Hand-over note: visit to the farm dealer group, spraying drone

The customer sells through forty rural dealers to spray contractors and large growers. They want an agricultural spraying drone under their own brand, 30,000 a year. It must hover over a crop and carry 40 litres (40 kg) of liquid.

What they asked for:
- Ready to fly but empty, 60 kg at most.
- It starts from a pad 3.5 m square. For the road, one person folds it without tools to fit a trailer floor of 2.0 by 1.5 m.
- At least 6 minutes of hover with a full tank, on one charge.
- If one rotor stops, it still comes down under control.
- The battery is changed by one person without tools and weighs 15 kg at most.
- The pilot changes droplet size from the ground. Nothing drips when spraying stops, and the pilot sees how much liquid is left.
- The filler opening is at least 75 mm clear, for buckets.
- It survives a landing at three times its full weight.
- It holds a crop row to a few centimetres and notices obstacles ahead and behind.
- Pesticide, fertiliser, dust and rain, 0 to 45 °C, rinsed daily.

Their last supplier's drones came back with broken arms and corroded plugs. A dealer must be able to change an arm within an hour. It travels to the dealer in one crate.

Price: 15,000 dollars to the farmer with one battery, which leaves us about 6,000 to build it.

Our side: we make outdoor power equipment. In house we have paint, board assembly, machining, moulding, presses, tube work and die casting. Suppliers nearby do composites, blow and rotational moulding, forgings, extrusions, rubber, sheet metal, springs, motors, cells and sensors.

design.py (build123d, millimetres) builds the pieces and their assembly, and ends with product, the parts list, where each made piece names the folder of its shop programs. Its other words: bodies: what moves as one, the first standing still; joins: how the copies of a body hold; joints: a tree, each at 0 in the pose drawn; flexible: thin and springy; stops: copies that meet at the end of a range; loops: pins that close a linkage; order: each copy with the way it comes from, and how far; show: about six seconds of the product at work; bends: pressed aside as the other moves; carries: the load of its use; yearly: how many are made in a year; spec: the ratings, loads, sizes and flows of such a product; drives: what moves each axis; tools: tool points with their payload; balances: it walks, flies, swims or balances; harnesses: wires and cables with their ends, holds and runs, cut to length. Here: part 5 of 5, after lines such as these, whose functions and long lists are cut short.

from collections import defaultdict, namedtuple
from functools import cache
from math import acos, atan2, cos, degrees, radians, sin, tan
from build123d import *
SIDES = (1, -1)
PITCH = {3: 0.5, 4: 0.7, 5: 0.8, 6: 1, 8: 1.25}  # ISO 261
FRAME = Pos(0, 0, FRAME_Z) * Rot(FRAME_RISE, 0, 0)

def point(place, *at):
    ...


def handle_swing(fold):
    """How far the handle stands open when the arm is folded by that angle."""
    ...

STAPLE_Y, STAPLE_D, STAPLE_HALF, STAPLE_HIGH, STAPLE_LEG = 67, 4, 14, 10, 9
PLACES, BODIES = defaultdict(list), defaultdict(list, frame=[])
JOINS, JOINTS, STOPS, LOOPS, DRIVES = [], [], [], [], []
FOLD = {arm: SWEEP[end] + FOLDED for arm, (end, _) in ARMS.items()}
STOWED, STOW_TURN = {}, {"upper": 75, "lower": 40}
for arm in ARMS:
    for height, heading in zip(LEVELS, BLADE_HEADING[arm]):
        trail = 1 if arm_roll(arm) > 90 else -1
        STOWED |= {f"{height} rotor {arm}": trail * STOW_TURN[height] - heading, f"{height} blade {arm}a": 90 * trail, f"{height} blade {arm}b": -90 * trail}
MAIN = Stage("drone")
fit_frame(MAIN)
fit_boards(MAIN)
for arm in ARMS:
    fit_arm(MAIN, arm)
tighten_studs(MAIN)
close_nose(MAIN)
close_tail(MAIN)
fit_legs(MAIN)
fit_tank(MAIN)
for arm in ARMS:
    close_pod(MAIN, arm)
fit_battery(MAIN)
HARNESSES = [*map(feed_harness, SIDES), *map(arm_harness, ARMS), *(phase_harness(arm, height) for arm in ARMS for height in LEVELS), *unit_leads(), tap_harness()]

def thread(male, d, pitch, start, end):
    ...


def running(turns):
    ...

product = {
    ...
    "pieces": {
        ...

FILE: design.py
        "Battery staple": {"bought": "U-bolt M4 x 28 with welded plate", "material": "stainless steel", "finish": "stainless steel", "grams": 12,
                           "threads": [thread(True, STAPLE_D, PITCH[STAPLE_D], (s * STAPLE_HALF, 0, 0), (s * STAPLE_HALF, 0, -STAPLE_LEG)) for s in SIDES]},
        "Battery catch": {"bought": "spring catch clip with thumb release for a 4 mm keeper, holds 90 N", "material": "stainless spring steel 301", "finish": "stainless steel", "grams": 8, "flexible": True},
        "Battery socket": {"bought": "floating battery blade socket, 14 ways, 450 A, 650 A for 30 s", "material": "PBT and copper", "finish": "black plastic", "grams": 90},
        "Power button": {"bought": "sealed push button 12 mm with charge lamps", "material": "PC", "finish": "green plastic", "grams": 4},
        "Sink pad": {"bought": "thermal pad 118 x 54 x 1.5", "material": "silicone", "finish": "grey rubber", "grams": 22},
        **{name: {"bought": name.removeprefix("Screw "), "finish": "stainless steel"} for name in PLACES if name.startswith("Screw ")},
        **{name: {"bought": name.replace("Washer", "ISO7089"), "finish": "stainless steel"} for name in PLACES if name.startswith("Washer")},
        **{name: {"bought": name.replace("Lock nut", "ISO10511"), "finish": "stainless steel"} for name in PLACES if name.startswith("Lock nut")},
    },
    "bodies": BODIES,
    "joins": JOINS,
    "joints": JOINTS,
    "stops": STOPS,
    "loops": LOOPS,
    "bends": [["Battery catch-1", "Battery staple-1"]],
    "drives": DRIVES,
    "balances": True,
    "tools": [{"on": "Tank-1", "at": point(FRAME, 0, -30, 0), "payload_kg": 40}],
    "carries": [{"on": ["Tank-1"], "newtons": 400}],
    "harnesses": HARNESSES,
    "order": MAIN.steps,
    "show": [
        {"move": running(3) | {"camera": 70}, "seconds": 2.8, "steady": True},
        {"move": {name: running(3).get(name, 0) + angle for name, angle in STOWED.items()} | {"camera": 0}, "seconds": 1},
        {"move": {f"handle {arm}": -handle_swing(FOLD[arm]) for arm in ("M1", "M2")}, "seconds": 1.2},
        {"move": {f"handle {arm}": -handle_swing(FOLD[arm]) for arm in ("M3", "M4")}, "seconds": 1.2},
    ],
    "spec": {"grams": 50000, "volts": 52.2, "loads": [{"in": "Pump housing-1", "bar": 2}]},
}
